**Hand-over: tube laser cutting machine with side loader**

I visited a well-service company that builds its own skids, pipe racks and frames. It saws and drills tube by hand and wants one machine that loads, cuts and sets down tube with one operator. Others in the trade want the same, so plan for 40 a year. It is a middle-priced machine: they compare quotes, but downtime costs them more.

**Stock.** 6 m lengths of steel and stainless tube, round 20 to 360 mm, square up to 250 mm, walls 2 to 10 mm, up to 600 kg each. A forklift sets down five of the largest at once, 1,200 kg together.

**Work**
- Stock is dear, so no more than 150 mm of each length may be scrapped at its end.
- Feed 60 m/min, rotation 55 rpm, cut lengths within 0.2 mm.
- Slugs and parts up to 280 mm long and 100 mm across should clear themselves away. Longer parts, up to nearly full length, must come down to be lifted off.

**Site**
- Floor space 17.5 x 7.6 m. Nothing may stand higher than 3 m, because the crane passes over.
- The crane lifts 5 t, with its hook at 7 m.
- Supply is 400 V three-phase with 32 kW connected load, and shop air at 0.6 MPa.
- The hall is dusty, with forklift traffic.

**Safety.** The operator watches the cut through a window to IEC 60825-4. Emergency stop is to IEC 60204-1, category 1, and no tube may drop when it is pressed.

**Our works.** We are steel fabricators and machine builders in small batches. Our lathe swings 300 mm and our gantry mill takes 4 m.

**Design reasoning**

**What the tube asks for**

The worst piece is a 600 kg tube 360 mm across. Stopping it from 1.25 m/s in 0.2 s takes 600 x 6.25 = 3.75 kN at the grip. With a carriage of up to about 740 kg the feed must give 8.4 kN. Spinning it up to 55 rpm in 0.3 s takes 600 x 0.175² x 5.8 / 0.3, about 350 N m. At the other end, a 20 mm tube whips and sags, so it needs support along its length.

**Where the scrap comes from**

The usual layout has one chuck that pushes the tube and one that steadies it before the head. The pusher then stops behind the steadying chuck, which is 0.7 m long here, and that length is scrapped. I use three chucks on carriages. The middle one can travel past the head, so the rear chuck comes right up to the cut while the other two hold the far side. What remains is 80 mm in the jaws plus 31 mm for the nozzle's cone, about 111 mm. The head must therefore clear a passing chuck. The hoods reach 1,725 mm and the raised nozzle stands at 1,735. From there the lift's 460 mm stroke goes down to the smallest tube.

The two through chucks have a 370 mm bore, which leaves 5 mm round the largest tube and passes a 250 mm square (354 mm across corners). Each turns on one sealed crossed roller bearing. Linked rings outside the bore move opposite jaws together. The middle chuck has rollers, since the tube slides through it. The third has toothed jaws, since it draws the part away.

Nothing passes through the rear chuck, so its mechanism can sit on the axis. Jaws that gripped 360 mm from outside would need a body far beyond our lathe's swing. I keep the barrel at 298 mm and grip tube up to 170 mm from outside and larger tube from inside, with 80 mm of jaw stroke. Air cylinders push two crossheads, whose 50 degree slots slide the jaws. Each pair has two tandem cylinders: 2 x 9,562 mm² x 0.6 MPa / tan 50 = 9.6 kN, or 4.8 kN a jaw at any opening.

**A bed longer than our mill**

The bed is 15.36 m long. A single weldment would be awkward to ship, so it is two halves of 7.68 m, bolted and dowelled. The beams are 150 x 300 x 10 mm S235 tube, carried by sleepers and bulkheads less than a metre apart, with 38 levelling feet. With 6.5 kN between two sleepers an uncut beam bends less than 0.01 mm. The chute beam, cut open over 412 mm, is still to be worked out. A half doesn't fit the gantry mill, so 40 mm thick seats are welded on, ground in place and drilled. A strip ground with the rear seat locates rail and rack.

Level rails would be simpler, but the loader's arms reach in over the front rail with the racks under them as low as 736 mm. A front rail as high as the rear one, whose top is at 828 mm, would block them. The front rail is therefore 230 mm lower, and the carriages are stepped to suit.

**Drives**

All three carriages share two size 45 rails and one module 3 rack. An 18.6 N m servo through an 8:1 reducer and a 75 mm pinion gives 18.6 x 8 / 0.0375 x 0.92 = 3.7 kN, and 8.8 kN at its 45 N m peak, against 8.4 kN needed. Friction and the motor's inertia may take that margin, but a 0.4 s stop needs only 4.2 kN. At the motor's peak the reducer carries 360 N m of its 450. The same motor turns the rear spindle at 48:1, with 820 N m at low speed and 62 rpm at most. The through chucks get 776 N m and 66 rpm. At 55 rpm each still has 460 N m. An eccentric ring under each reducer sets the mesh to 0.06 mm of play.

The head moves 310 mm across and 460 mm up on ball screws, from a column behind the bed. A second column in front would be stiffer, but it would need a footing in front of the bed, where the cabin hangs clear of the floor. The price is sway: the cross drive's rated 694 N bends the column by 0.07 mm, and its peak force by three times that.

**From forklift to axis**

Five 360 mm tubes need 1.8 m of rack, and the wear strips are 1,845 mm long. The operator rolls the tubes along the rack to four chains, which carry them inward. Moving 1,200 kg at a friction of 0.2 takes 2.4 kN, and the gearmotor gives 520 / 0.0973 = 5.3 kN. Four arms then bring one tube over the bed, and four swinging rollers lift it to the axis. Shared evenly, each roller carries 1.5 kN on a lever of about 0.47 m, or 0.7 kN m. A 125 mm cylinder at 0.6 MPa gives at least 0.92 kN m. The 74 degree swing comes from the 20 mm tube. The arms fold down so that the carriages pass over them.

Slugs and small parts slide down a 35 degree chute through the front beam into a bin. Parts longer than about 1.8 m rest on a table with 500 mm of stroke, whose 160 mm cylinder lifts 12 kN.

**Making it forty times a year**

That volume pays for no moulds or castings. Frames are sawn tube and cut plate, welded and painted; covers are laser cut and bent. Housings and faceplates are cut from plate and milled. Gears are hobbed, and toothed jaws are milled from 42CrMo4 and hardened. Each rotor's gear and plate are reamed for their dowels together with their hub. Reamed apart, the holes would not match closely enough for tight dowels. A spare gear must then be reamed on its own hub. Rails, rack, bearings, reducers, motors, cylinders, laser source and head are bought.

**Cables**

Three carriers run behind the bed in lanes at 630, 705 and 780 mm from its centre. Those of the rear and third carriages hang under their arms, and the middle one stands on its arm, so they pass each other. The laser fibre comes in from above with 200 mm bends.

**Assembly and service**

The halves are joined and levelled, then rails and rack go on, then the table and the tube supports. The carriages come on from the left, farthest first. The chucks' housings are aligned on a test bar before their feet are dowelled, and then take their rotors; those of the two through chucks are built up on the bench. Column and head follow, then the cabin is lowered over them, then cabinet and loader. The rear chuck's hood lifts off, those of the other two slide off along the bed, and the lift's motor comes out through a roof hatch.

**Check against the brief**

- Tube sizes: met on paper, except that 360 mm tube with a 2 mm wall takes the rear jaws to the very end of their stroke, and oversize tube escapes them, so their outer step must be taller. A bow of more than 5 mm will touch the bore, and EN 10219 allows 12 mm. Will the buyer's tube be straighter, or must the bore grow?
- 600 kg: the drives are sufficient at 0.4 s, and so are the supports while they share the load; how evenly is to be worked out. Grip is to be tested: I estimate 2.9 kN a jaw after friction, so a hard stop needs a friction of 3.75 / 11.6 = 0.32 at the teeth. Heavy tube must instead start and brake in 0.4 s and 0.25 m, which needs only 0.16.
- Cutting 10 mm walls with the 3 kW source: to be tested.
- Scrap: met, about 111 mm.
- Speed: met, 75 m/min and 62 rpm at the slowest spindle.
- 0.2 mm on length: to be tested. Mesh play alone may take 0.06 mm of it. Reducer backlash, rack pitch, sway and heat must be added up first.
- Store: met, the rack holds five tubes and 1,200 kg, which even on one arm's middle gives 85 of 235 MPa. Moving all of that on the chains at once is to be tested. Nothing moves heavy square tube along the rack, so it needs the crane. The chains must reach out under the whole rack, which also ends rolling by hand. With some 200 kg of their own they then take 0.2 x 1,400 x 9.81 = 2.7 kN, before any tube left from the last load. Half the motor's torque gives no more than that, so they need its full 5.3 kN.
- Small parts: the chute is sized for 325 x 110 mm; sliding is to be tested.
- Long parts: a 6 m part balances only 0.34 m inside the table's edge. To be tested. A second rest must carry its outer end and sink with the table, or a knock could tip it off.
- Parts of 0.33 to about 1.8 m: missed. They are too long for the chute, and the third chuck covers too much of them to lay them on the table, so they are taken out by hand or crane. A second table between chute and first must lower them, and the valves there must move. It needs rollers, so that the next feed first pushes the part out from under the cabin's roof, where the crane can't reach. Parts under about 0.75 m balance over the chute, so the table needs an end that swings in there.
- Space: met, 15.85 x 6.88 x 2.69 m over stop button, switch knob and roof screws, without the chiller; the fence has 1.65 and 0.72 m left. Whether its light curtain can stand far enough from the longer chains in that depth is to be checked.
- Crane: met by estimate. A bare bed half weighs under 3 t, and the cabin's top reaches 5.3 m as it goes on.
- Supply: missed. 9.5 kW laser, 17.4 kW main servos and 4.8 kW for the rest make 31.7 kW, but the motors' losses exceed the 0.3 kW left, and the laser's free-standing chiller needs a supply of its own. Can the site give a larger supply and the chiller's?
- Window: not shown. Its 6 mm pane needs a certificate to IEC 60825-4 for this laser.
- Stop: met as designed. Six buttons brake the drives at once and cut power after 1 s, while rod locks and check valves hold the tube. Each support's lock must be confirmed for at least 4.3 kN. The stop is to be proved on the first machine.
- Dust and forklifts: not met yet. Both rails and the rack lie open from above beyond the carriages' guards and need covers; the store's posts need a bumper.
- One operator: not until the longer chains and second table exist.
- Price: not costed; cost and downtime must be worked out before release.

Two weak spots remain. The cabin is open at its ends, where the chucks pass, and below its door, and the carriages run in the open, so the site needs a barrier and a laser safety zone. Both must come with the machine: beam-proof curtains in the cabin's ends, an interlocked beam-proof flap below the door, and a fence with interlocked gates and a light curtain at the rack. Stray light is to be measured. And at full motor torque the drive chain puts 3.4 kN m on the foot of its post, or 57 kN on two M10 screws. The longer chains need more than half of that torque, so the post must get a wider foot with larger screws, and the inverter must allow no more than the full torque.

**No release without fence and tables**

The model that follows still lacks the fence, curtains, door flap, end rest, second table, longer chains, slower starts and braking, the taller jaw step, covers, bumper, and the chain drive's wider foot and torque limit. All hold up its release, and so do the supply and the chucks' bore until the buyer answers.

design.py (build123d, millimetres) builds the pieces and their assembly, and ends with product, the parts list, where each made piece names the folder of its shop programs. Part 1 of 7:

FILE: design.py
"""Three-chuck ("2+1") fibre laser tube cutter for 360 mm x 6 m stock, with a four-arm side loader.

X runs along the bed from its left end, Y away from the operator, Z up. Tube sections are (width, height, wall, corner
radius); pairs named _X, _Y or _Z are limits along that axis.
"""
from collections import defaultdict
from contextlib import contextmanager
from math import acos, asin, atan2, cos, degrees, dist, hypot, pi, radians, sin, sqrt, tan

from build123d import *


# ---- General
AXIS_Z = 1275
WORK_D, WORK_WALL, WORK_L, WORK_KG = 350, 6, 6000, 600  # the last is the heaviest tube that it takes
SKIN, SHEET, PLATE = 2, 3, 6
PLAY, TIGHT = 0.1, 0.02
LEAD_IN = 0.5
CLEAR = {3: 3.4, 4: 4.5, 5: 5.5, 6: 6.6, 8: 9, 10: 11, 12: 13.5, 14: 15.5, 16: 17.5}  # ISO 273 medium
CAP_HEAD = {3: 5.5, 4: 7, 5: 8.5, 6: 10, 8: 13, 10: 16, 12: 18, 14: 21, 16: 24}  # ISO 4762
NUT_H = {16: 14.8, 24: 21.5}  # ISO 4032
COARSE = {3: 0.5, 5: 0.8, 6: 1, 8: 1.25, 10: 1.5, 12: 1.75}
SET_SCREW_L, CLINCH_HOLE = 8, 6.4
TOOLING_D = 7  # holes that hold a plate on the mill
KEY_AF = {3: 2.5, 4: 3, 5: 4, 6: 5, 8: 6, 10: 8, 12: 10, 14: 12, 16: 14}

# ---- Bed: two weldments bolted together; the rear beam stands one step above the front one
BED_PART = 3840  # four stock lengths, butt welded in pairs
BED_L, BED_SPLIT = 4 * BED_PART, 2 * BED_PART
BED_Y, BED_Z, STEP = 480, 220, 230
BEAM = (150, 300, 10, 20)
BEAM_Y, BEAM_Z, BEAM_TOP, WELL_Y = BED_Y - BEAM[0] / 2, BED_Z + BEAM[1] / 2, BED_Z + BEAM[1], BED_Y - BEAM[0]
FRONT_CUTS = (0, BED_PART, BED_SPLIT, 9720, 3 * BED_PART, BED_L)
BREATHER_D, BREATHER_AT = 20, (165, 475)
SEAT_T, FRONT_SEAT_W = 40, 100
FENCE_T, FENCE_Z, FENCE_PITCH, FENCE_SLOT = 6, (550, 592), 80, (28, 16)
IN_BAY, OUT_BAY = 947, 931
IN_STATIONS = [1000 + IN_BAY * k for k in range(7)]
OUT_STATIONS = [8750 + OUT_BAY * k for k in range(8)]
STATIONS = [95, *IN_STATIONS, BED_SPLIT - 90, BED_SPLIT + 90, *OUT_STATIONS]
SLEEPER, OUTRIGGER_Y = (140, 100, 10, 15), 1600  # four sleepers run on under cabin and cabinet
SLEEPER_Z = BED_Z - SLEEPER[1]
FOOT_Y, OUTER_FOOT_Y, FOOT_D, FOOT_M, FOOT_H = 400, 1050, 130, 24, 170
BULKHEAD_T, BULKHEAD_TOP, END_T, FLANGE_T = 15, 500, 12, 20
BULKHEAD_WINDOWS, WINDOW_Z = [(-295, -118), (-78, 78), (118, 295)], (265, 465)
FLANGE_TOP, FLANGE_DOWELS = 728, [(-295, 365), (285, 625)]
FLANGE_BOLTS = [(y, z) for y in (-260, -50, 50, 260) for z in (295, 435)] + [(285, 555), (285, 695)]
HOSE_AT, HOSE_HOLE = (155, 365), 70
TROUGH_L, TROUGH_Y, TROUGH_Z, TROUGH_H = BED_SPLIT // 3, (520, 830), 440, 70
TRAY_L, TRAY_Z, TRAY_END_Z, STOP_TOP = 375, 474, (666, 794), 917
STOP_EAR_W, STOP_BLOCK, BRACE_TOP = 120, (60, 82), 845
BUFFER_D, BUFFER_L, BUFFER_STROKE, BUFFER_CAP, BUFFER_STUD, BUFFER_Z = 45, 210, 50, 15, (16, 24), 870
BAND_Z = (275, 495)
BAND_X = {"nose": (935, 4020), "infeed": (4022, 7122), "joint": (7124, 8250), "outfeed": (9620, BED_L)}
BAND_SCREWS = {"nose": (1100, 2500, 3960), "infeed": (4080, 5600, 7060), "joint": (7200, 8200), "outfeed": (9800, 11650, 13500, 15300)}
BAND_ROWS = (300, 470)
BAND_SLOT = 9  # along the bed, under each screw's head
NOSE_TRIM = (-40, -4)
LIFT_X, LIFT_Z, LIFT_PLATE, LIFT_T = (697, 7340, 8020, 14695), 412, 150, 20  # the second, behind the loader
REAR_LIFT_X = 340  # from both ends of each half
LIFT_SCREWS = [(x, z) for x in (-52, 52) for z in (-52, 0, 52)]
CHUTE_X, CHUTE_Z = (9200, 9612), (343, 485)
THROAT_X, THROAT_Z = (9230, CHUTE_X[1]), (244, CHUTE_Z[1])  # behind the bin
CHUTE_ANGLE, CHUTE_RUN, CHUTE_WALL, CHUTE_FLARE, FLARE_RUN = 35, (-196, 660), 100, 45, (125, 620)
BIN_X, BIN_SIZE, BIN_Z = 9460, (580, 310, 259), 66
BIN_PINS, BIN_PIN_Z, BIN_LIFT, BIN_MOUTH_Z, BIN_CORNER = (-255, 200), 300, 5, 220, 15
BIN_TUBE, BIN_HANDLE_W, BIN_HANDLE_Z = (30, 30, 2, 4), 430, (150, 593)
SLOPE = [(-326, 595), (-326, 645), (240, 788), (240, 745)]
SLOPE_X, VALVE_COVER_X, SLOPE_SCREW_Z = (12630, BED_L - 1), (9665, 11082), 618
SADDLE_X, SADDLE_L, SADDLE_Z, SADDLE_T = (10075, 11895), 450, 140, 10
SADDLE_TOP = SADDLE_Z + SADDLE_T
SADDLE_SCREWS = [(x, y) for x in (-90, 90) for y in (-40, 40)]
SADDLE_RIB, DUMP_VALVE, DUMP_Y = (12, 760, 65), (130, 90, 150), -180
DUMP_SCREWS = [(x, DUMP_Y) for x in (-45, 45)]
TABLE_X, TABLE_RISE, TABLE_STROKE = (-805, 727), 32, 500
TABLE_RIBS, TABLE_RIB_Z, SPINE, SPINE_AT, CHOCK_W = (-780, -280, 280, 700), 641, (80, 80, 4, 8), (-5, 695), 115
LIFTER, LIFTER_Y, LIFTER_BORE, LIFTER_RODS = (420, 176, 591), 135, 160, [(-165, 0), (0, 0), (165, 0)]
LIFTER_ROD_D, LIFTER_PLATE, TABLE_BASE_W, TABLE_BASE_T = 50, 20, 130, 12
LIFTER_SCREWS = [(x, LIFTER_Y + y) for x, y in SADDLE_SCREWS]
POSITIONER = (120, 70, 40)  # proportional valve on the lifter and on each support's cylinder
TABLE_Z = SADDLE_TOP + LIFTER[2] + LIFTER_PLATE

# ---- Profile rails, to the HG series' sizes
RAIL_45 = dict(w=45, h=38, m=12, sink=17, top=60, block=(139, 86), holes=60, tap=10, deep=17)
RAIL_25 = dict(w=23, h=22, m=6, sink=9, top=40, block=(84, 48), holes=35, tap=6, deep=8)
FRONT_RAIL = (-BEAM_Y, BEAM_TOP + SEAT_T)
REAR_RAIL = (420, BEAM_TOP + STEP + SEAT_T)
RAIL_PITCH, RAIL_HOLES, SMALL_RAIL_PITCH = 105, 29, 60
RAIL_L = RAIL_HOLES * RAIL_PITCH
RAIL_X = [45 + RAIL_L * k for k in range(5)]  # the middle length bridges the bed's joint
RAIL_SCREWS = [RAIL_PITCH * (k + 0.5) for k in range(RAIL_HOLES)]

# ---- Racks and gears
RACK_M, RACK_SIDE, RACK_TEETH, RACK_LENGTHS, RACK_X = 3, 29, 200, 8, RAIL_X[0]
RACK_PITCH = pi * RACK_M
RACK_L = RACK_TEETH * RACK_PITCH
RACK_HOLES, RACK_SCREW_Y = 15, 18
RACK_SCREWS = [RACK_L / RACK_HOLES * (k + 0.5) for k in range(RACK_LENGTHS * RACK_HOLES)]
RACK_DOWELS = [RACK_L * (k + 7 / RACK_HOLES) for k in range(RACK_LENGTHS)]
DATUM_Y, DATUM_H, PLUG_D, PLUG_PITCH = (WELL_Y + RACK_SIDE, REAR_RAIL[0] - RAIL_45["w"] / 2), 6, 15, 320
FEED_TEETH, PINION_W = 25, 36
FEED_R = RACK_M * FEED_TEETH / 2
BACKLASH, MESH_PLAY = 0.15, 0.06  # of each gear as hobbed, and of a servo's mesh as set
RACK_SET, GEAR_SET = [(gears * BACKLASH - MESH_PLAY) / (2 * tan(radians(20))) for gears in (1, 2)]
FEED_Y = WELL_Y + RACK_M - FEED_R + RACK_SET
CHUCK_M, CHUCK_TEETH, CHUCK_PINION_TEETH, TAIL_TEETH = 5, 170, 30, 150

# ---- Main servo and planetary reducer, from the reducer's mounting face
SERVO_SQ, SERVO_L, SERVO_CAP, SERVO_PILOT, SERVO_PCD, SERVO_SHAFT = 180, 122, (100, 45), 114.3, 200, (35, 60)
REDUCER_L, REDUCER_D, REDUCER_FLANGE, ADAPTER_L = 132, 150, (196, 14), 46
REDUCER_PILOT, REDUCER_PCD, REDUCER_RATIO = 130, 172, 8
OUT_D, OUT_SHOULDER, OUT_SEAT, OUT_KEY = 40, 50, 54, (12, 3.3)  # DIN 6885 keyway
OUT_END = OUT_SEAT + PINION_W
MESH_RING_D, MESH_SEAT, MESH_T, MESH_THROW, MESH_ANGLE = 202, 142, 4, 0.8, 67.5
MESH_SLOT, MESH_NOTCH = (13, 78), (10, 3)  # width and degrees; width and depth
OILER, OILER_STEM = (50, 62), (10, 51)
END_WASHER, SUN_CLAMP, SUN_SCREW = (50, 4), (80, (-116, -92)), (26, -104)
SERVO_NM, SERVO_PEAK_NM, SERVO_RPM, GEARING_EFFICIENCY = 18.6, 45, 3000, 0.92

# ---- Carriages, from each chuck's origin on the tube axis
CHUCK_X = {"rear": 440, "middle": 5730, "third": 10455}
X1_TRAVEL, X2_TRAVEL, X3_BACK = 8200, (-200, 4500), -1570
X2_ASIDE, X3_ASIDE = {"X2": 3000}, {"X3": 1500}  # out of the way of the loader, and of the middle chuck
DECK_X, DECK_Y, DECK_T = (-240, 350), 505, 30
DECK_Z = REAR_RAIL[1] + RAIL_45["top"] - AXIS_Z
DECK_TOP = DECK_Z + DECK_T
SHOE_Z, SHOE_Y, LEG_T, GUSSET_T = DECK_Z - STEP, -360, 20, 15
BLOCK_X, DECK_TOOLING = (-150, 260), [(-180, -250), (-180, 120), (290, -250), (290, 250)]
FEED_X, RACK_OILER_X = {"rear": 95, "through": -142}, {"rear": -30, "through": -20}
HOOD_SCREWS = [(x, DECK_Z + DECK_T / 2) for x in (-165, 55, 275)]
SKIRT_Z = (546 - AXIS_Z, DECK_Z - 8)
SKIRT_SCREWS = [(x, z) for x in (DECK_X[0] + 25, DECK_X[1] - 25) for z in (DECK_Z - 35, SHOE_Z + 60)]
GUARD_W, GUARD_L, TAIL_GUARD_L = 140, {"front": 500, "rear": 460}, {"front": 518, "rear": 550}
GUARD_Z = {"front": (524, 645), "rear": (832, 923)}
GUARD_BLOCK, GUARD_BLOCK_H, GUARD_SCREWS = (40, 110), {"front": 40, "rear": 70}, [(20, -35), (20, 35)]
STOP_BAR_D, BUFFER_REACH, TAIL_BUFFER_REACH, STRIKER = 40, 520, 570, (105, 100, 50)
BUFFER_AT, TRAVEL_SWITCH_AT = (0, BUFFER_Z + SHEET - GUARD_Z["rear"][1]), (38, -29)  # under the rear guard
STAND, STAND_SCREWS, STAND_DOWEL = (120, 110, 25), [(-42, 0), (42, 0)], (42, 30)
STAND_TOP = DECK_TOP + STAND[2]
TOW_X, TOW_W, TOW_T, TOW_LAP = 190, 100, 10, 30
# The middle chuck's carrier has the outer lane and stands on its tow arm; the other two hang under theirs, and pass under that arm.
LANE_Y, CARRIER_D, PORT_Z = {"X3": 630, "X1": 705, "X2": 780}, 60, DECK_TOP + 45
TOW_BLOCK_H = PORT_Z - CARRIER_D / 2 - DECK_Z
HUNG_Z = DECK_Z - TOW_T - TOW_BLOCK_H
CARRIER_LOOPS = [(-120, 9900), (-730, 10000), (X3_BACK / 2 - 120, 14300)]  # apex from each chuck, which moves half as far as it; fixed end on the bed
SENSOR_M, SENSOR_L = 12, 50

# ---- Through chucks
BORE, ARCH_R, ARCH_L = 370, 450, 353
HOUSING_X, HOUSING_BORE, HOUSING_STAND_Y, EAR_D = (8, 38), 436, 448, 204  # the feet's screws stand clear of the ring gear
LEAD_HOLE, LEAD_HOLE_AT, OILER_ANGLE = 80, (405, -290), 215
DRIVE_ANGLE, DRIVE_R = 138, CHUCK_M * (CHUCK_TEETH + CHUCK_PINION_TEETH) / 2 - GEAR_SET
SLEW = dict(bore=380, race=430, od=480, inner_pcd=398, outer_pcd=462, w=26, offset=4, screws=8)
SLEW_X, SPIGOT = 33, 3
GEAR_X = (60, 90)
GEAR_WINDOW, GEAR_WINDOW_R, GEAR_WINDOWS = 90, 345, 12
POST_D, POST_L, EYE_W = 32, 37, 20
RING_T, RING_D, HUB_D, HUB_TUBE, HUB_SEAT, HUB_PLAY, COLLAR_GAP = 12, 464, 444, 420, 419.5, 0.08, 0.5
RING_X = GEAR_X[1] + 2 * POST_L + EYE_W
LINK_X = RING_X + RING_T + PLAY
FACE_X, FACE_T, FACE_D = RING_X + 3 * (RING_T + PLAY), 20, 790
JAW_X = FACE_X + FACE_T
JAW_R = (8, BORE / 2)
GROOVE, GROOVE_PITCH = (8, 1.5), 9.5  # between the teeth of the gripping jaws
CRANK, LINK_BOW, LINK_W, LINK_EYE, LINK_BUSH = 245, 24, 24, 16, 18
LEVER_R, ANCHOR_R, ANCHOR_ANGLE = 350, 385, -27
SLIDER_Y, SLIDER_PIN, SLIDER_W, SLIDER_NECK, SLIDER_WING, SLIDER_T, LUG = (35, 255), 240, 60, 44, 8, 20, (30, 26)
GIB_Y, GIB_T, GIB_EDGE, GIB_SCREWS = (190, 385), 18, 58, (-70, 70)
GIB_SCREW_Z = 44
ROLLER_D, ROLLER_L, AXLE_D, NEEDLE = 38, 140, 16, (22, 16)
YOKE_T, YOKE_EAR, YOKE_BAR, YOKE_SCREWS, RISER_H = 40, 16, (47, 69), [(99, 0), (127, 0)], 44
RISER_Y = (85, 141)
AIR_RING, AIR_SCREW_R, CHECK_VALVE, CHECK_ANGLE = (490, 596, 21.5), 288, (30, 44, 90), 236
AIR_GROOVES = (256, 272)  # radii; one shuts the jaws, one opens them
INDEX_AT = (0, -320)
BACK_SCREW_R, ARCH_SCREWS = 410, (10, 60, 110, 170)
TUB_X, TUB_TOP, TUB_NOTCH, TUB_GAP = -337, -35, -356, 280
CASE_R, CASE_X = 92, 166
HATCH_AT, HATCH = (-169, -200), (276, 174)
VENT_AT, VENT, VENT_PITCH = (178, -233), (150, 150, 22), 125
FRONT_RING, FRONT_RING_T, FRONT_RING_PCD = (400, 850), 12, 800

# ---- Pivots (shoulder screws: shoulder, its length, thread, its length, head, its height)
LINK_PIN = (16, RING_T + 2 * PLAY, 12, 11, 24, 8)
EYE_PIN = (16, EYE_W, 12, 18, 24, 11)
ARM_PIN = (20, 25, 16, 22, 30, 14)

# ---- Air cylinders, from their pivot: ISO 21287 with a rear eye, and ISO 15552 with a centre trunnion and a rod lock
JAW_CYLINDER = dict(bore=80, od=88, rod=25, stroke=160, shut=348, nose=35, body=255, pin=EYE_PIN)
ARM_CYLINDER = dict(bore=125, od=136, rod=32, stroke=200, shut=495, nose=-165, body=360, pin=ARM_PIN)
TRUNNION, ROD_LOCK = (40, 150, 176), (110, 150)
AIR_MPA, AIR_PEAK_MPA = 0.6, 0.8

# ---- Rear chuck
REAR_HOOD_X, REAR_HOOD_STEP, REAR_HOOD_TOP = (-260, 380), (270, -5), 243
HOOD_GAP, APRON_W, APRON_SCREWS = 12, 400, [(y, z) for y in (-182, 182) for z in (-60, -385)]
BARREL_D, BARREL_BORE, BARREL_X = 298, 254, (-126, 784)  # 305 across is over the lathe's swing
MAIN_BEARING = (280, 350, 33)  # 61856
BARREL_WAIST, WAIST_X = 279.6, (-75, 265)
UPRIGHT_T, UPRIGHT_X, UPRIGHT_R, UPRIGHT_STAND_Y = 40, (-110, 260), 220, 150
TAIL_DRIVE_ANGLE, TAIL_DRIVE_R = 216, RACK_M * (TAIL_TEETH + FEED_TEETH) / 2 - GEAR_SET
TAIL_GEAR_X, TAIL_PCD, TAIL_SCREWS = (-153, -123), 267, 12
TAIL_WINDOW, TAIL_WINDOW_R, TAIL_PILOT, TAIL_OILER_ANGLE = 44, 183, MAIN_BEARING[0] + 0.08, 310
NOSE_T, NOSE_PCD, NOSE_SLOT, NOSE_SLOT_R, NOSE_REBATE = 25, 277, 24, 21, (41, 8)
GRIP_STROKE, GRIP_R, GRIP_W, GRIP_STEPS, GRIP_STEP_R = 80, (8, 98), 50, (56, 80), 62
GRIP_GROOVES = [GRIP_STEPS[1] / 2 + GROOVE_PITCH * (k - 3.5) for k in range(8)]
GRIP_SCREWS, GRIP_SEAT, GRIP_RELIEF = [(45, 0), (78, 0)], 20, 0.5
GRIP_OPEN = WORK_D / 2 - WORK_WALL - GRIP_R[1]
GRIP_PIN, GRIP_ROLLER, WEDGE_ANGLE = (-96, 27), (12, 18), 50  # the slots' angle to the spindle's axis
WEDGE = tan(radians(WEDGE_ANGLE))
FORK_X, FORK_Y, FORK_W, FORK_GAP = (-107, -48), (16, 44), 28, RING_T + 0.4
CROSS_X, CROSS_BRIDGE, CROSS_ROD, CROSS_WALL = (-185, 26), {"front": 50, "back": 80}, (-165, 75), 18
CLEVIS = (24, 40)
RAM = dict(bore=80, od=88, rod=25, stroke=70, body=300)
RAM_PLATE_X, RAM_SCREWS = (155, 175), (-28, 28)
TIE_ROD_D, TIE_ROD_PCD = 20, 210
COVER_X, COVER_ARC = (547, 717), (180, 240)
COVER_SCREWS = [(x, a) for x in (COVER_X[0] + 12, COVER_X[1] - 12) for a in (COVER_ARC[0] + 5, COVER_ARC[1] - 5)]
UNION_D, UNION_L, UNION_M, UNION_GAP = 70, 70, 24, 8
STAY_T, STAY_W, STAY_FOOT, STAY_SCREWS = 4, 70, 32, (-22, 22)
STAY_X = TAIL_GEAR_X[0] - UNION_GAP - UNION_L
WORK_X = 840

# ---- Tube supports, from their bulkhead
SUPPORT_X = [IN_STATIONS[k] for k in (0, 2, 4, 5)]
SUPPORT_PIVOT, SUPPORT_ANCHOR = (600, 660), (55, 400)
SUPPORT_L, SUPPORT_REST, SUPPORT_SWING = 570, 3, 74
SUPPORT_LEVER, SUPPORT_LEVER_ANGLE, LUG_T = 160, -112, 20
SUPPORT_HUB, SUPPORT_ROLLER, SUPPORT_AXLE, SUPPORT_ARM_T = (50, 350), (100, 300), 25, 12
SUPPORT_RIM = (170, 20)
SUPPORT_VEE = atan2(SUPPORT_RIM[0] - SUPPORT_ROLLER[0], SUPPORT_ROLLER[1] - 2 * SUPPORT_RIM[1])
BUSH, BUSH_L = (26, 32, 3), 20  # ISO 2795 flanged bush: seat, flange and its thickness
END_PLAY = (ARM_PIN[1] - BUSH[2] - LUG_T) / 2  # at each bush's flange, and under each pin's head

# ---- Portal and head slides. A slide's own X runs from its motor bracket, its Z out of its base.
PORTAL, PORTAL_X, PORTAL_Y, PORTAL_Z, PORTAL_TIP = (200, 250, 10, 20), 8920, 975, 2150, -280
PLINTH_T, PLINTH_SCREW_Y, PLINTH_X = 25, (880, 1070), (OUT_STATIONS[0] + 30, OUT_STATIONS[1] - 30)
SLIDE_STROKE, SLIDE_LEAD = {"Y": 310, "Z": 460}, {"Y": 20, "Z": 10}
OVERRUN = 3  # from each limit switch to its buffer
SLIDE_W, SLIDE_T, SLIDE_GAUGE, SLIDE_BLOCKS, RAISE = 210, 20, 75, (55, 175), 30
SLIDE_GAP = RAISE + RAIL_25["top"]
SLIDE_MIDDLE = sum(SLIDE_BLOCKS) / 2
SCREW_H, SCREW_D, JOURNAL_D, NUT_D, NUT_FLANGE, NUT_PCD = 39, 20, 17, 36, (58, 10), 47
BRACKET, BRACKET_SCREWS = (96, 110, 84), [(x, y) for x in (-68, -28) for y in (-45, 45)]
FK = dict(square=61, t=22, pilot=50, deep=23, pcd=62, sink=10, nut=13)  # FK17 support unit
NUT_BLOCK_X, NUT_BLOCK_W, NUT_SCREWS = (32, 72), 76, [(52, -29), (52, 29)]
END_BLOCK, END_SCREWS, RING_BUFFER = (20, 76, 61), [(10, -28), (10, 28)], (38, 10)
END_SEAT, END_SHOULDER = 32, 4
SMALL_SQ, SMALL_PILOT, SMALL_PCD, SMALL_SHAFT, SMALL_L = 80, 70, 90, (19, 35), 150
SMALL_NM, SMALL_PEAK_NM, SMALL_RPM = 2.4, 7.2, 3750
COUPLING_D, COUPLING_X, COUPLING_SCREWS = 40, (-81, -39), [(14.5, -73), (14.5, -47)]
LIFT_TOP, LIFT_DRAWN, NOZZLE_Z, HEAD_L, HEAD_OFFSET = 2430, 120, 1735, 469, 60
CROSS_FACE = PORTAL_X + PORTAL[0] / 2 + SLIDE_T
LIFT_FACE = CROSS_FACE + SLIDE_GAP + SLIDE_T
CUT_X = LIFT_FACE + SLIDE_GAP + SLIDE_T + HEAD_OFFSET  # over the chute's near side, since parts fall beyond the cut
SWITCH_Y = NUT_BLOCK_W / 2 + 11
SHROUD_Z, SHROUD_INLET = (1 - SLIDE_T, SLIDE_GAP - 2), (SWITCH_Y, 16)
GAS_VALVE, GAS_Z, GAS_SCREWS = (60, 110, 120), 1850, [(-70, 0), (70, 0)]
HEAD_SCREWS = [(y, z) for y in (-42, 42) for z in (170, 230)]

# ---- Cabin, from its left wall
CABIN_X, CABIN_L, CABIN_Y, CABIN_TOP, CABIN_CORNERS = 8255, 1785, (-900, 1165), 2683, (90, 30)
CABIN_LEG, CABIN_SILL = 905, 1270
PASSAGE = [(-784, 1748), (567, 1748), (567, 977), (1030, 977), (1030, BED_Z)]
FRAME = (50, 50, 6, 10)
FRAME_Y = (CABIN_Y[0] + SHEET + FRAME[0] / 2, CABIN_Y[1] - SKIN - FRAME[0] / 2)
FRONT_POSTS, BACK_POSTS = (130, CABIN_LEG - FRAME[0] / 2), (130, CABIN_L - 65)
BRACKET_X, BRACKET_Z = (250, 750), (250, 300)
TRIM_X, TRIM_Z = (118, 172), (222, 2662)
DOOR_X, DOOR_Z, DOOR_DEPTH, DOOR_SWING = (994, 1667), (1271, 2433), 20, 167.5
PANE_X, PANE_Z, PANE_T, PANE_LAP = (1108, 1553), (1424, 2275), 6, 25
HANDLE_L, HANDLE_Z, HANDLE_PITCH = 500, 1323, 440
PANEL_X, PANEL_W, PANEL_Z, PANEL_CORNER, PANEL_T = 559, 606, (1297, 2201), 150, 15
PANEL_SCREWS = [(x, z) for x in (-285, 285) for z in (1542, 1822, 2102)]
SCREEN, SCREEN_Z, SCREEN_LAP = (326, 534), 1816, 22
SCREEN_SCREWS = [(x, SCREEN_Z + z) for x in (-175, 175) for z in (-220, 220)]
BUTTON_M = 22  # IEC 60947-5-1 mounting hole
BUTTONS = [(x, z) for z in (1435, 1375) for x in (-80, 0, 80)]
SOCKETS = [(-160, 1425), (-160, 1383)]
PANEL_POCKET, PANEL_WEB = ((-185, 105), (1350, 1460)), 4  # these devices clamp 1 to 6
FLAP_W, FLAP_Z, LATCH_Z = 462, (939, 1136), 1160
KEYBOARD, KEYBOARD_Z = (350, 18, 125), 1040
HINGE_D, HINGE_L, HINGE_REACH = 16, 50, 10
CABIN_INLETS = [(x - CABIN_X, z) for x, z in ((PORTAL_X - 275, 620), (PORTAL_X - 155, 620), (CUT_X, 2450))]
ROOF_HATCH_AT = (LIFT_FACE + SCREW_H - CABIN_X, 0)  # the lift's servo comes out through it
FAN_AT, FAN_D, FAN_PITCH = (1300, 1620), 250, 280

# ---- Cabinet, from its front left bottom corner
CABINET_AT, CABINET = (10045, 1100, BED_Z), (1515, 500, 1495)
CABINET_BOLT_Y, CABINET_LIP, MOUNT_Y = (1400, 1550), 40, 40
CABINET_SCREWS = [(x, z) for x in (22, CABINET[0] - 22) for z in (100, 750, 1400)]
INLET_D, INLET_Y, INLET_X = 80, 330, {"X1": 100, "X2": 200, "X3": 300, "fibre": 420, "cabin": 700, "bed": 800, "water": 1130}
MAINS_X, MAINS_D, GLAND_M, KNOB_D = 1340, 24, 40, 48
CABINET_VENTS, FILTER, FILTER_PITCH, EARTH_AT = [(300, 250), (1200, 1280)], (320, 320, 22), 290, (1400, 520)
UNITS = {  # width, depth, height, and the places on the mounting plate
    "Main drive": ((110, 200, 250), [(170 + 140 * k, 1200) for k in range(6)]),
    "Slide drive": ((60, 170, 170), [(1020 + 90 * k, 1200) for k in range(2)]),
    "Inverter": ((80, 150, 170), [(1230 + 110 * k, 1200) for k in range(2)]),
    "Breaker": ((90, 80, 150), [(1320, 700)]),
    "Branch breakers": ((220, 75, 90), [(1250, 930)]),
    "Drive breakers": ((540, 75, 90), [(850, 910)]),
    "Contactor": ((70, 120, 120), [(1180, 700), (1080, 700)]),
    "Power supply": ((65, 125, 125), [(940, 700)]),
    "Fuse block": ((45, 90, 100), [(875, 700)]),
    "Safety relay": ((45, 115, 100), [(820, 700)]),
    "Bus terminal": ((200, 70, 100), [(620, 700)]),
}
SOURCE, SOURCE_AT, SOURCE_PORTS = (482, 200, 266), (1050, 150), (-160, -80, 0, 80, 160)
SOURCE_SCREWS = [(x, y) for x in (-258, 258) for y in (-70, 70)]
BOARD, BOARDS_AT, BOARD_POST = (160, 90, 1.6), [(170, 700), (360, 700)], 10
CHANNELS, CHANNEL_PITCH, TERMINAL_Y = 8, 18, 38
CHANNEL_X = [CHANNEL_PITCH * (k - (CHANNELS - 1) / 2) for k in range(CHANNELS)]
BOARD_HOLES = [(x, y) for x in (-75, 0, 75) for y in (-26, 26)]

# ---- Loader
BASE, BASE_X, BASE_Y, BASE_Z = (150, 150, 6, 12), (2245, 7535), (-3225, -925), 70
BASE_TOP = BASE_Z + BASE[1]
PAD_TOP = BASE_TOP + END_T
LOADER_FOOT_D, LOADER_FOOT_M = 60, 16  # under both beams, in line with the racks
TIE, TIE_X, TIE_Z = (150, 80, 6, 10), (2600, 3620, 4630, 4870, 6145, 7420), 125
TIE_TOP = TIE_Z + TIE[1] / 2
STORE, STORE_X, STORE_Y, STORE_POST, STORE_TOP = (100, 100, 6, 10), [2705 + 1520 * k for k in range(4)], (-5200, -3350), 1430, 1060
STRIP, STRIP_SCREWS = (80, 15), (100, 925, 1750)
CHAIN_X, DRIVE_POST_X = (2360, 4390, 5905, 7420), 5045
SOLE, SOLE_SCREWS, POST_HOLE, POST_HOLE_Z = (230, 150, 10), [(-97, 0), (97, 0)], 60, 320
CHANNEL_W, CHANNEL_Y, CHANNEL_Z, CHANNEL_T = 150, (-3410, -790), (772, 1028), 6
SHAFT_D, SHAFT_Y, SHAFT_Z, SHAFT_OVER = 35, -3230, 945, 125
CHAIN_PITCH, CHAIN_ROLLER, CHAIN_PLATE = 25.4, 15.88, 21  # ISO 606 16B
CHAIN_SPAN_LINKS, DRIVE_SPAN_LINKS, SPROCKET_TEETH, SPROCKET_R, SPROCKET_W = 93, 45, 24, 103, 16
PITCH_R = CHAIN_PITCH / 2 / sin(pi / SPROCKET_TEETH)
CHAIN_SPAN, DRIVE_SPAN = CHAIN_PITCH * CHAIN_SPAN_LINKS, CHAIN_PITCH * DRIVE_SPAN_LINKS
GUIDE_L, GUIDE_H = CHAIN_SPAN - 2 * SPROCKET_R - 6, 6
CHAIN_W, CLEAT_W, CLEAT_L, CLEAT_R, CLEAT_BLOCKS, TAKE_UP = 44, 85, 47, (117, 160), 5, 26
WHISKER, WHISKER_AT, WHISKER_TOP = (36, 50, 24), (-1030, 1000), 1125
HUB_PIN, HUB_PIN_X, WHEEL_HUB = (12, 55), 24, 56
UCFL = dict(long=161, wide=90, holes=130, flange=16, body=34, ring=44.4, screw=38)  # UCFL207
ARM, ARM_X, ARM_Y, ARM_Z = (150, 250, 6, 10), 242, (-2650, -600), 890
ARM_TRAVEL, ARM_PAD, ARM_STOP = (-160, 700), 80, (60, 20, 20)  # drawn back, the cradle takes thin tube off the chain
ARM_LOW = ARM_Z - ARM[1] / 2
ARM_WINDOW, ARM_WINDOW_Y = (290, 110), (-2300, -1830, -1360, -890)
ARM_RAIL_Y, ARM_BLOCK_Y, ARM_RAIL_SCREWS = (-2620, -720), (-1850, -1100), [20 + SMALL_RAIL_PITCH * k for k in range(32)]
ARM_RACK_TEETH, ARM_RACK_SCREWS = 108, (60, 510, 960)
PAD_T = ARM_X - ARM[0] / 2 - CHANNEL_W / 2 - RAIL_25["top"]
CRADLE, CRADLE_X, CRADLE_Y, CRADLE_VEE, CRADLE_SCREWS = (120, 200, 45), -12, -700, 25, [(-35, 0), (35, 0)]
CRADLE_LIP, CRADLE_NOSE = (125, 75), 50
FEELER_X, FEELER_H, FEELER_LEAD_Y, FEELER_HOLE = 57, 14, (-2590, -870), 20  # looks up beside the cradle's vee
PUSH_Y, PUSH_Z = -1250, ARM_LOW - RACK_SIDE + RACK_M - FEED_R
ARM_RACK_Y, HANGER_T = PUSH_Y - 85 * RACK_PITCH, 15
PUSH_MOTOR_X, PUSH_BOX, PUSH_BEARING_X, PUSH_CLAMP_SCREW = 5010, (110, 120, 85), 5110, (26, 69)
PUSH_SCREWS = [(x, y) for x in (-68, 68) for y in (-44, 44)]
SHELF = (120, 50, 6, 10)
DROP_W, DROP_Z, DUCT, ARM_CARRIER_D = 95, 565, (120, 1780, 50), 65
HEAD_BOX_Y, HEAD_BOX_TOP = (-3400, -3150), 1056  # its cover stays under the floor of the chains' notches
FEEDER_X, FEEDER_Z, FEEDER_SPROCKET_X, FEEDER_BOX = 4870, 430, 5030, (170, 300, 245)
FEEDER_AT = (FEEDER_X, SHAFT_Y + sqrt(DRIVE_SPAN ** 2 - (SHAFT_Z - FEEDER_Z) ** 2), FEEDER_Z)
FEEDER_BOSS, FEEDER_BOSS_PCD = 130, 100
CHAIN_CASE_X, CHAIN_CASE_R, CHAIN_CASE_POSTS, CHAIN_CASE_TAB = (5003, 5078), 130, (200, 850), (5098, 725)
FEEDER_SCREWS = [(x, y) for x in (-105, 105) for y in (-120, 120)]
FEEDER_NM, FEEDER_RPM, PUSH_NM, OVERLOAD = 520, 18, 70, 1.5
FENCE_TUBE, END_FENCE_X, END_FENCE_Y, END_FENCE_TOP = (80, 80, 4, 8), 7925, (-2660, -1860, -1060), 1115
STRUT_X = (IN_STATIONS[2], IN_STATIONS[6])

# ---- Stop buttons in boxes: behind the store's posts, and on the outfeed's end
STOP_BOX, STOP_BOX_SCREWS, STORE_STOP_Z, END_STOP_AT = (68, 52), [(0, 44), (0, -44)], 860, (200, 700)

# ---- Earth studs outside the cabinet
BONDS = {"bed": (OUT_STATIONS[2] + 40, 1000, BED_Z), "cabin": (9850, FRAME_Y[1], BED_Z + FRAME[1]), "loader": (5260, BASE_Y[1], BASE_TOP)}


# ======== Sketches and features. A sketch across X lies in (y, z), across Y in (x, z), across Z in (x, y).
ORIGIN = [(0, 0)]


def polar(r, angle, about=(0, 0)):
    return about[0] + r * cos(radians(angle)), about[1] + r * sin(radians(angle))


def bolt_circle(pcd, count, start=0, about=(0, 0)):
    return [polar(pcd / 2, start + 360 * k / count, about) for k in range(count)]


def square_of(pitch, about=(0, 0)):
    return [(about[0] + u, about[1] + v) for u in both(pitch) for v in both(pitch)]


def both(width, middle=0):
    return middle - width / 2, middle + width / 2


def mid(limits):
    return (limits[0] + limits[1]) / 2


def span(limits):
    return limits[1] - limits[0]


def grown(limits, by):
    return limits[0] - by, limits[1] + by


def heading(a, b):
    return degrees(atan2(b[1] - a[1], b[0] - a[0]))


def mirrored(half):
    """An outline that is symmetric about its first axis, from its upper half."""
    return [*half, *[(p[0], -p[1], *p[2:]) for p in reversed(half)]]


def outline(corners):
    """A polygon; a corner with a third number is rounded to that radius."""
    with BuildSketch() as sketch:
        with BuildLine():
            Polyline([c[:2] for c in corners], close=True)
        make_face()
        for u, v, radius in (c for c in corners if len(c) == 3):
            fillet(sketch.vertices().sort_by_distance((u, v, 0))[0], radius)
    return sketch.sketch


def rect(us, vs, radius=0, at=ORIGIN):
    with BuildSketch() as sketch:
        with Locations([(mid(us) + u, mid(vs) + v) for u, v in at]):
            if radius:
                RectangleRounded(abs(span(us)), abs(span(vs)), radius)
            else:
                Rectangle(abs(span(us)), abs(span(vs)))
    return sketch.sketch


def disc(d, at=ORIGIN, bore=0):
    with BuildSketch() as sketch:
        with Locations(list(at)):
            Circle(d / 2)
            if bore:
                Circle(bore / 2, mode=Mode.SUBTRACT)
    return sketch.sketch


def oblong(length, width, at=ORIGIN):
    with BuildSketch() as sketch:
        with Locations(list(at)):
            SlotOverall(length, width)
    return sketch.sketch


def hexagon(across_flats):
    with BuildSketch() as sketch:
        RegularPolygon(across_flats / 2, 6, major_radius=False)
    return sketch.sketch


def lever(a, radius_a, b, radius_b):
    """Two circles and the tangents between them."""
    way, lean = heading(a, b), degrees(acos((radius_a - radius_b) / dist(a, b)))
    with BuildSketch() as sketch:
        with BuildLine():
            back = ThreePointArc(*[polar(radius_a, way + turn, a) for turn in (lean, 180, -lean)])
            tip = ThreePointArc(*[polar(radius_b, way + turn, b) for turn in (-lean, 0, lean)])
            Line(back @ 1, tip @ 0)
            Line(tip @ 1, back @ 0)
        make_face()
    return sketch.sketch


def sector(radii, angles, about=(0, 0)):
    with BuildSketch() as sketch:
        with BuildLine():
            inner, outer = [ThreePointArc(*[polar(r, a, about) for a in (angles[0], mid(angles), angles[1])]) for r in radii]
            Line(inner @ 0, outer @ 0)
            Line(inner @ 1, outer @ 1)
        make_face()
    return sketch.sketch


def folded(path, t, radius=None):
    """The section of a bent sheet that lies to the left of a path; a corner's third number is its inside radius."""
    ways = [heading(a, b) for a, b in zip(path, path[1:])]
    near, far = [path[0]], [polar(t, ways[0] + 90, path[0])]
    for corner, before, after in zip(path[1:], ways, ways[1:]):
        turn = (after - before + 180) % 360 - 180
        inside = corner[2] if len(corner) == 3 else radius or t
        near.append((*corner[:2], inside + t * (turn > 0)))
        far.append((*polar(t / cos(radians(turn / 2)), before + turn / 2 + 90, corner), inside + t * (turn < 0)))
    return outline([*near, path[-1], polar(t, ways[-1] + 90, path[-1]), *reversed(far)])


def spur(module, teeth):
    """Hobbed involute teeth of 20 degrees, one of them centred on the first axis."""
    pitch, pressure = module * teeth / 2, radians(20)
    base, tip, root = pitch * cos(pressure), pitch + module, pitch - 1.25 * module
    sweep_out = (pitch - root) / tan(pressure)
    start = hypot(root, sweep_out)

    def half(r):
        roll = acos(base / r)
        return degrees((pi * module / 2 - BACKLASH) / (2 * pitch) + tan(pressure) - pressure - tan(roll) + roll)

    def trochoid(s):
        hob_corner = (pi * module / 2 - BACKLASH) / 2 + (pitch - root) * tan(pressure) + module / 7.5 * (1 - s / sweep_out) ** 1.5
        return hypot(root, s), degrees((hob_corner + s) / pitch - atan2(s, root))

    flank = [(r, half(r)) for r in (start, mid((start, tip)), tip)]
    foot = [trochoid(0), trochoid(sweep_out / 2), flank[0]]
    edges = []
    for k in range(teeth):
        centre, following = 360 * k / teeth, 360 * (k + 1) / teeth
        for side in (-1, 1):
            edges += [Edge.make_three_point_arc(*[polar(r, centre + side * a) for r, a in curve]) for curve in (foot, flank)]
        edges.append(Edge.make_line(polar(tip, centre - half(tip)), polar(tip, centre + half(tip))))
        edges.append(Edge.make_line(polar(root, centre + foot[0][1]), polar(root, following - foot[0][1])))
    return Face(Wire(edges))


def pad(sketch, axis, limits, mode=Mode.ADD):
    """Extrudes a sketch along an axis between two limits."""
    low, high = sorted(limits)
    plane = {"X": Plane.YZ.offset(low), "Y": Plane.XZ.offset(-high), "Z": Plane.XY.offset(low)}[axis]
    extrude(plane * sketch, amount=high - low, dir=plane.z_dir, mode=mode)


def cut(sketch, axis, limits):
    pad(sketch, axis, limits, Mode.SUBTRACT)


def block(xs, ys, zs, mode=Mode.ADD):
    pad(rect(xs, ys), "Z", zs, mode)


def holes(d, axis, limits, at=ORIGIN):
    cut(disc(d, at), axis, limits)


def sunk_holes(m, axis, limits, at, deep=None):
    """Clearance holes for cap screws, counterbored from the first limit."""
    deep = deep or m + 1
    holes(CLEAR[m], axis, limits, at)
    holes(CAP_HEAD[m] + 1.5, axis, (limits[0], limits[0] + (deep if span(limits) > 0 else -deep)), at)


def dowel_holes(d, axis, limits, at):
    holes(d - TIGHT, axis, limits, at)


def blind_dowel_holes(d, way, level, deep, at):
    """They open along `way` at `level`, and end in the point of the drill that goes before the reamer."""
    r, drill = (d - TIGHT) / 2, (d - 0.3) / 2
    with Locations([facing(way, level, p) for p in at]):
        Cylinder(r, 2 * deep, mode=Mode.SUBTRACT)
        with Locations((0, 0, -deep - 0.3 * drill)):
            Cone(0, drill, 0.6 * drill, mode=Mode.SUBTRACT)


def lead_in(d, way, level, at=(0, 0)):
    """Chamfers the mouth of a bore that opens along `way`."""
    with Locations(facing(way, level, at) * Pos(0, 0, -LEAD_IN / 2)):
        Cone(d / 2, d / 2 + LEAD_IN, LEAD_IN, mode=Mode.SUBTRACT)


def radial(x, angle, r):
    """A place on a cylinder about X, with its Z pointing outward."""
    return Rot(angle - 90, 0, 0) * Pos(x, 0, r)


def radial_holes(d, radii, at):
    with Locations([radial(x, angle, mid(radii)) for x, angle in at]):
        Cylinder(d / 2, span(radii), mode=Mode.SUBTRACT)


def tube(section, axis, limits):
    w, h, wall, radius = section
    pad(rect(both(w), both(h), radius), axis, limits)
    cut(rect(both(w - 2 * wall), both(h - 2 * wall), radius - wall), axis, limits)


def turned(profile, mode=Mode.ADD):
    """Revolves (radius, z) corners about Z."""
    revolve(Plane.XZ * outline(profile), Axis.Z, mode=mode)


def sleeve(d, bore, limits, edge=LEAD_IN):
    """A ring about Z with its four edges chamfered."""
    (low, high), r, b = limits, d / 2, bore / 2
    turned([(b + edge, low), (r - edge, low), (r, low + edge), (r, high - edge), (r - edge, high), (b + edge, high), (b, high - edge), (b, low + edge)])


def pan(us, vs, depth, t):
    """A sheet on z = 0 with four walls bent up and open corners."""
    inset = -2 * t - 0.5
    pad(folded([(us[0], depth), (us[0], 0), (us[1], 0), (us[1], depth)], t), "Y", grown(vs, inset))
    pad(folded([(vs[0], depth), (vs[0], 0), (vs[1], 0), (vs[1], depth)], t), "X", grown(us, inset))


def rail_section(rail, gap=0):
    w, h = rail["w"] / 2 + gap, rail["h"]
    half = [(w, 0), (w, 0.3 * h), (w - 0.15 * h, 0.45 * h), (w - 0.15 * h, 0.6 * h), (w, 0.75 * h), (w, h + gap)]
    return outline([*half, *[(-y, z) for y, z in reversed(half)]])


def profile_rail(rail, length, screws):
    pad(rail_section(rail), "X", (0, length))
    sunk_holes(rail["m"], "Z", (rail["h"], 0), [(x, 0) for x in screws], rail["sink"])


def guide_block(rail):
    length, width = rail["block"]
    block(both(length), both(width), (rail["h"] / 4, rail["top"]))
    cut(rail_section(rail, 0.04), "X", both(length))
    holes(rail["tap"], "Z", (rail["top"] - rail["deep"], rail["top"]), square_of(rail["holes"]))


def rack_bar(teeth):
    """Teeth point to -Y with their tips on y = 0; each end lies in the middle of a gap."""
    depth, flank = 2.25 * RACK_M, tan(radians(20))
    tip, root = RACK_PITCH / 4 - RACK_M * flank, RACK_PITCH / 4 + 1.25 * RACK_M * flank
    edge = [((k + 0.5) * RACK_PITCH + x, y) for k in range(teeth) for x, y in ((-root, depth), (-tip, 0), (tip, 0), (root, depth))]
    length = teeth * RACK_PITCH
    pad(Face(Wire.make_polygon([(0, depth), *edge, (length, depth), (length, RACK_SIDE), (0, RACK_SIDE)])), "Z", (0, RACK_SIDE))


def shoulder_screw(size):
    """The shoulder seats on z = 0; the thread points to -Z."""
    d, length, m, thread, head, high = size
    r = d / 2 - 0.02
    turned([(0, -thread), (m / 2, -thread), (m / 2, 0), (r, 0), (r, length), (head / 2, length), (head / 2, length + high), (0, length + high)])
    cut(hexagon(d / 2), "Z", (length + high / 2, length + high))


def cylinder_case(size):
    """Lies along X; its pivot stands along Z."""
    body = (size["nose"], size["nose"] + size["body"])
    pad(disc(size["od"]), "X", body)
    holes(size["bore"], "X", (body[0] + 30, body[0] + 60 + size["stroke"]))
    holes(size["rod"] + PLAY, "X", (body[0] + 30, body[1]))


def cylinder_rod(size):
    """Lies along -X from its eye."""
    d, width = size["pin"][:2]
    piston = size["nose"] + 30 - size["shut"]
    pad(disc(size["bore"] - PLAY), "X", (piston, piston + 30))
    pad(disc(size["rod"]), "X", (piston, -3 * d))
    pad(lever((-3 * d, 0), d / 2, (0, 0), d), "Z", both(width - 2 * PLAY))
    holes(d, "Z", both(width))


# ======== Bed
def front_beam(k):
    """One length of the front beam, with the tapped holes that fall on it."""
    start, end = FRONT_CUTS[k:k + 2]
    tube(BEAM, "X", (0, end - start))
    tapped = {6: [(x, z) for xs in BAND_SCREWS.values() for x in xs for z in BAND_ROWS],
              10: [(at + x, LIFT_Z + z) for at in LIFT_X for x, z in LIFT_SCREWS],
              LINK_PIN[2]: [(BIN_X + x, BIN_PIN_Z) for x in BIN_PINS]}
    for m, points in tapped.items():
        if here := [(x - start, z - BEAM_Z) for x, z in points if start < x < end]:
            holes(m, "Y", (-BEAM[0] / 2, 0), here)


def bed_section(top):
    """The room between the two beams, up to a height."""
    return [(WELL_Y, BED_Z + STEP), (WELL_Y, top + 45), (WELL_Y - 45, top), (-WELL_Y, top), (-WELL_Y, BED_Z), (BED_Y - 20, BED_Z)]


def on_seat(k, xs, y):
    """Those places along the bed that fall on the k-th seat."""
    return [(x - k * BED_PART, y) for x in xs if 0 < x - k * BED_PART < BED_PART]


def rail_seat(k, width, y):
    """Its top is ground and drilled after welding, not gantry milled"""
    pad(rect(both(width), (0, SEAT_T)), "X", (0, BED_PART))
    holes(RAIL_45["m"], "Z", (0, SEAT_T), on_seat(k, [start + x for start in RAIL_X for x in RAIL_SCREWS], y))


def rear_seat(k):
    """Seat for the rear rail and the rack."""
    rail_seat(k, BEAM[0], REAR_RAIL[0] - BEAM_Y)
    rack_y = WELL_Y + RACK_SCREW_Y - BEAM_Y
    holes(8, "Z", (SEAT_T - 24, SEAT_T), on_seat(k, [RACK_X + x for x in RACK_SCREWS], rack_y))
    dowel_holes(8, "Z", (0, SEAT_T), on_seat(k, [RACK_X + x for x in RACK_DOWELS], rack_y))


def band(name, corners=None):
    start, end = BAND_X[name]
    pad(outline(corners) if corners else rect((0, end - start), BAND_Z, 3), "Y", (-SKIN, 0))
    cut(oblong(BAND_SLOT, CLEAR[6], [(x - start, z) for x in BAND_SCREWS[name] for z in BAND_ROWS]), "Y", (-SKIN, 0))
    for x in (x for x in LIFT_X if start < x < end):
        cut(rect(both(LIFT_PLATE + 2, x - start), both(LIFT_PLATE + 2, LIFT_Z), 3), "Y", (-SKIN, 0))

def under_slope(bottom, rise=0):
    """A rib's outline under the sloping sheet."""
    (front, _), (_, low), (back, high), _ = SLOPE
    return outline([(front, bottom), (back, bottom), (back, high + rise, 8), (front, low + rise, 8)])


def make_front_beam_a():
    with BuildPart() as piece:
        front_beam(0)
        holes(BREATHER_D, "Y", (-BEAM[0] / 2, 0), [(BREATHER_AT[0], BREATHER_AT[1] - BEAM_Z)])
    return piece.part


def make_front_beam_b():
    with BuildPart() as piece:
        front_beam(1)
    return piece.part


def make_chute_beam():
    with BuildPart() as piece:
        front_beam(2)
        for xs, zs, walls in ((CHUTE_X, CHUTE_Z, both(BEAM[0])), (THROAT_X, THROAT_Z, (-BEAM[0], 0))):
            cut(rect([x - BED_SPLIT for x in xs], [z - BEAM_Z for z in zs], 10), "Y", walls)
        holes(TOOLING_D, "Y", both(BEAM[0]), [(x - BED_SPLIT, -110) for x in (CABIN_X + 200, *grown(THROAT_X, 40))])
    return piece.part


def make_front_beam_c():
    with BuildPart() as piece:
        front_beam(3)
    return piece.part


def make_front_beam_d():
    with BuildPart() as piece:
        front_beam(4)
    return piece.part


def make_rear_beam():
    with BuildPart() as piece:
        tube(BEAM, "X", (0, BED_PART))
        holes(10, "Y", (0, BEAM[0] / 2), [(REAR_LIFT_X + x, z) for x, z in LIFT_SCREWS])
    return piece.part


def make_front_seat():
    with BuildPart() as piece:
        rail_seat(0, FRONT_SEAT_W, 0)
    return piece.part


def make_front_seat_b():
    with BuildPart() as piece:
        rail_seat(1, FRONT_SEAT_W, 0)
    return piece.part


def make_front_seat_c():
    with BuildPart() as piece:
        rail_seat(2, FRONT_SEAT_W, 0)
    return piece.part


def make_front_seat_d():
    with BuildPart() as piece:
        rail_seat(3, FRONT_SEAT_W, 0)
    return piece.part


def make_rear_seat_a():
    with BuildPart() as piece:
        rear_seat(0)
    return piece.part


def make_rear_seat_b():
    with BuildPart() as piece:
        rear_seat(1)
    return piece.part


def make_rear_seat_c():
    with BuildPart() as piece:
        rear_seat(2)
    return piece.part


def make_rear_seat_d():
    with BuildPart() as piece:
        rear_seat(3)
    return piece.part


def make_datum_strip():
    """Plug welded; its edges, ground with the seat, are the shoulders of the rack and of the rear rail."""
    with BuildPart() as piece:
        block((0, BED_PART), DATUM_Y, (0, DATUM_H))
        holes(PLUG_D, "Z", (0, DATUM_H), [(x, mid(DATUM_Y)) for x in range(PLUG_PITCH // 2, BED_PART, PLUG_PITCH)])
    return piece.part


def make_rail_fence():
    """Shields the front rail's flank from the aisle; dust leaves by its slots."""
    with BuildPart() as piece:
        pad(rect((0, BED_PART), FENCE_Z), "Y", (-FENCE_T, 0))
        slots = [(x, FENCE_Z[1] - FENCE_SLOT[1]) for x in range(FENCE_PITCH // 2, BED_PART, FENCE_PITCH)]
        cut(rect(both(FENCE_SLOT[0]), both(FENCE_SLOT[1]), at=slots), "Y", (-FENCE_T, 0))
    return piece.part


def make_sleeper():
    with BuildPart() as piece:
        tube(SLEEPER, "Y", both(2 * BED_Y))
        holes(FOOT_M, "Z", (-SLEEPER[1] / 2, 0), [(0, -FOOT_Y), (0, FOOT_Y)])
    return piece.part


def make_cabin_sleeper():
    with BuildPart() as piece:
        tube(SLEEPER, "Y", (-BED_Y, CABIN_Y[1]))
        holes(FOOT_M, "Z", (-SLEEPER[1] / 2, 0), [(0, -FOOT_Y), (0, FOOT_Y), (0, OUTER_FOOT_Y)])
        holes(10, "Z", (0, SLEEPER[1] / 2), [(0, y) for y in (*PLINTH_SCREW_Y, FRAME_Y[1])])
    return piece.part


def make_cabinet_sleeper():
    with BuildPart() as piece:
        tube(SLEEPER, "Y", (-BED_Y, OUTRIGGER_Y))
        holes(FOOT_M, "Z", (-SLEEPER[1] / 2, 0), [(0, -FOOT_Y), (0, FOOT_Y)])
        holes(10, "Z", (0, SLEEPER[1] / 2), [(-30, y) for y in CABINET_BOLT_Y])
        holes(6, "Z", (0, SLEEPER[1] / 2), [(BONDS["bed"][0] - OUT_STATIONS[2], BONDS["bed"][1])])
    return piece.part


def make_bulkhead():
    """Carries both beams and, on its arm, the cable trough."""
    with BuildPart() as piece:
        arm = [(TROUGH_Y[1], TROUGH_Z - 40), (TROUGH_Y[1], TROUGH_Z), (BED_Y, TROUGH_Z), (BED_Y - 20, BED_Z + STEP)]
        pad(outline([*bed_section(BULKHEAD_TOP), *arm]), "X", both(BULKHEAD_T))
        for ys in BULKHEAD_WINDOWS:
            cut(rect(ys, WINDOW_Z, 20), "X", both(BULKHEAD_T))
    return piece.part


def make_joint_flange():
    """The halves are bolted together and reamed for two dowels before their seats are ground."""
    with BuildPart() as piece:
        step, _, _, *floor = bed_section(BULKHEAD_TOP)
        horn = [(WELL_Y, FLANGE_TOP), (WELL_Y - 80, FLANGE_TOP, 20), (WELL_Y - 200, BULKHEAD_TOP, 20)]
        pad(outline([step, *horn, *floor, (BED_Y - 20, BED_Z + STEP)]), "X", (0, FLANGE_T))
        holes(CLEAR[16], "X", (0, FLANGE_T), FLANGE_BOLTS)
        dowel_holes(20, "X", (0, FLANGE_T), FLANGE_DOWELS)
        holes(HOSE_HOLE, "X", (0, FLANGE_T), [HOSE_AT])
    return piece.part


def make_left_end_plate():
    with BuildPart() as piece:
        pad(outline([(-BED_Y, BED_Z), (BED_Y, BED_Z), (BED_Y, BEAM_TOP + STEP), (WELL_Y, BEAM_TOP + STEP), (WELL_Y, BEAM_TOP, 20), (-BED_Y, BEAM_TOP)]), "X", (-END_T, 0))
    return piece.part


def end_wall(bottom):
    """Follows the slope, and rises to the stop over the rear rail."""
    stop = both(STOP_EAR_W, REAR_RAIL[0])
    pad(outline([(-BED_Y, bottom), (BED_Y, bottom), (BED_Y, STOP_TOP, 5), (stop[0], STOP_TOP, 5), (stop[0], TRAY_END_Z[1], 10), (SLOPE[2][0], TRAY_END_Z[1]), (-BED_Y, TRAY_END_Z[0], 5)]), "X", (0, FLANGE_T))


def make_right_end_plate():
    with BuildPart() as piece:
        end_wall(BED_Z)
        holes(5, "X", (0, FLANGE_T), [(END_STOP_AT[0] + y, END_STOP_AT[1] + z) for y, z in STOP_BOX_SCREWS])
    return piece.part


def make_tray_end():
    with BuildPart() as piece:
        end_wall(TRAY_Z)
    return piece.part


def make_end_tray():
    with BuildPart() as piece:
        pad(folded([(-BED_Y, BEAM_TOP), (-BED_Y, TRAY_Z), (BED_Y, TRAY_Z), (BED_Y, TRAY_END_Z[1])], PLATE, 8), "X", (-TRAY_L, -END_T))
    return piece.part


def make_tray_brace():
    """Leads a buffer's 27 kN from the tray's end into the rear beam."""
    with BuildPart() as piece:
        floor = TRAY_Z + PLATE
        pad(outline([(-TRAY_L, floor), (-END_T, floor), (-END_T, BEAM_TOP + STEP), (100 - TRAY_L, TRAY_END_Z[1]), (40 - TRAY_L, BRACE_TOP), (-TRAY_L, BRACE_TOP)]), "Y", both(FLANGE_T))
    return piece.part


def make_stop_block():
    with BuildPart() as piece:
        block((-STOP_BLOCK[0], 0), (-STOP_BLOCK[1], 0), (REAR_RAIL[1], STOP_TOP))
    return piece.part


def make_buffer():
    """Stops a carriage with the heaviest tube, 1.05 kJ, from full speed; body and plunger are drawn as one"""
    with BuildPart() as piece:
        cap = BUFFER_L - BUFFER_CAP
        pad(disc(BUFFER_D), "Z", (0, cap - BUFFER_STROKE))
        pad(disc(BUFFER_STUD[0]), "Z", (-BUFFER_STUD[1], 0))
        pad(disc(BUFFER_D - 9), "Z", (0, cap))
        pad(disc(BUFFER_D), "Z", (cap, BUFFER_L))
    return piece.part


def make_cable_trough():
    with BuildPart() as piece:
        pad(folded([(TROUGH_Y[0], TROUGH_H), (TROUGH_Y[0], 0), (TROUGH_Y[1], 0), (TROUGH_Y[1], TROUGH_H)], SHEET), "X", (0, TROUGH_L))
    return piece.part


def levelling_foot(d, m, high):
    turned([(0, 0), (d / 2, 0), (d / 2, d / 10), (m, d / 5), (m / 2, d / 5), (m / 2, high), (0, high)])
    pad(hexagon(1.5 * m), "Z", (d / 5, d / 5 + m / 2))


def make_foot():
    with BuildPart() as piece:
        levelling_foot(FOOT_D, FOOT_M, FOOT_H)
    return piece.part


def make_nose_band():
    with BuildPart() as piece:
        length, point = span(BAND_X["nose"]), span(BAND_Z) / 2
        band("nose", [(0, mid(BAND_Z), 5), (point, BAND_Z[0]), (length, BAND_Z[0]), (length, BAND_Z[1]), (point, BAND_Z[1])])
    return piece.part


def make_nose_trim():
    with BuildPart() as piece:
        (tip, root), half = NOSE_TRIM, span(BAND_Z) / 2
        pad(outline([(tip, 0, 5), (tip + half, -half), (root + half, -half), (root, 0, 5), (root + half, half), (tip + half, half)]), "Y", (-SHEET, 0))
    return piece.part


def make_infeed_band():
    with BuildPart() as piece:
        band("infeed")
    return piece.part


def make_joint_cover():
    with BuildPart() as piece:
        length, (low, high) = span(BAND_X["joint"]), both(BEAM[1] - 10, BEAM_Z)
        band("joint", [(0, low, 3), (length, low, 3), (length, high, 3), (0, high, 3)])
    return piece.part


def make_outfeed_band():
    with BuildPart() as piece:
        length, (low, high) = span(BAND_X["outfeed"]), BAND_Z
        x, z = BIN_X + BIN_SIZE[0] / 2 + 1 - BAND_X["outfeed"][0], BIN_Z + BIN_SIZE[2] + BIN_LIFT + 2
        band("outfeed", [(0, z), (x, z), (x, low), (length, low), (length, high), (0, high)])
    return piece.part


def make_lifting_plate():
    with BuildPart() as piece:
        pad(rect(both(LIFT_PLATE), both(LIFT_PLATE), 5), "Y", (-LIFT_T, 0))
        holes(CLEAR[10], "Y", (-LIFT_T, 0), LIFT_SCREWS)
    return piece.part


def make_lifting_eye():
    with BuildPart() as piece:
        pad(outline(mirrored([(0, 65), (-85, 35, 25)])), "X", both(LIFT_T))
        holes(40, "X", both(LIFT_T), [(-42, 0)])
    return piece.part


def make_main_rail():
    with BuildPart() as piece:
        profile_rail(RAIL_45, RAIL_L, RAIL_SCREWS)
    return piece.part


def make_main_block():
    with BuildPart() as piece:
        guide_block(RAIL_45)
    return piece.part


def make_rack():
    """Each of the eight lengths has its screws and its dowel; they are drawn as one"""
    with BuildPart() as piece:
        rack_bar(RACK_LENGTHS * RACK_TEETH)
        sunk_holes(8, "Z", (RACK_SIDE, 0), [(x, RACK_SCREW_Y) for x in RACK_SCREWS])
        dowel_holes(8, "Z", (0, RACK_SIDE), [(x, RACK_SCREW_Y) for x in RACK_DOWELS])
    return piece.part
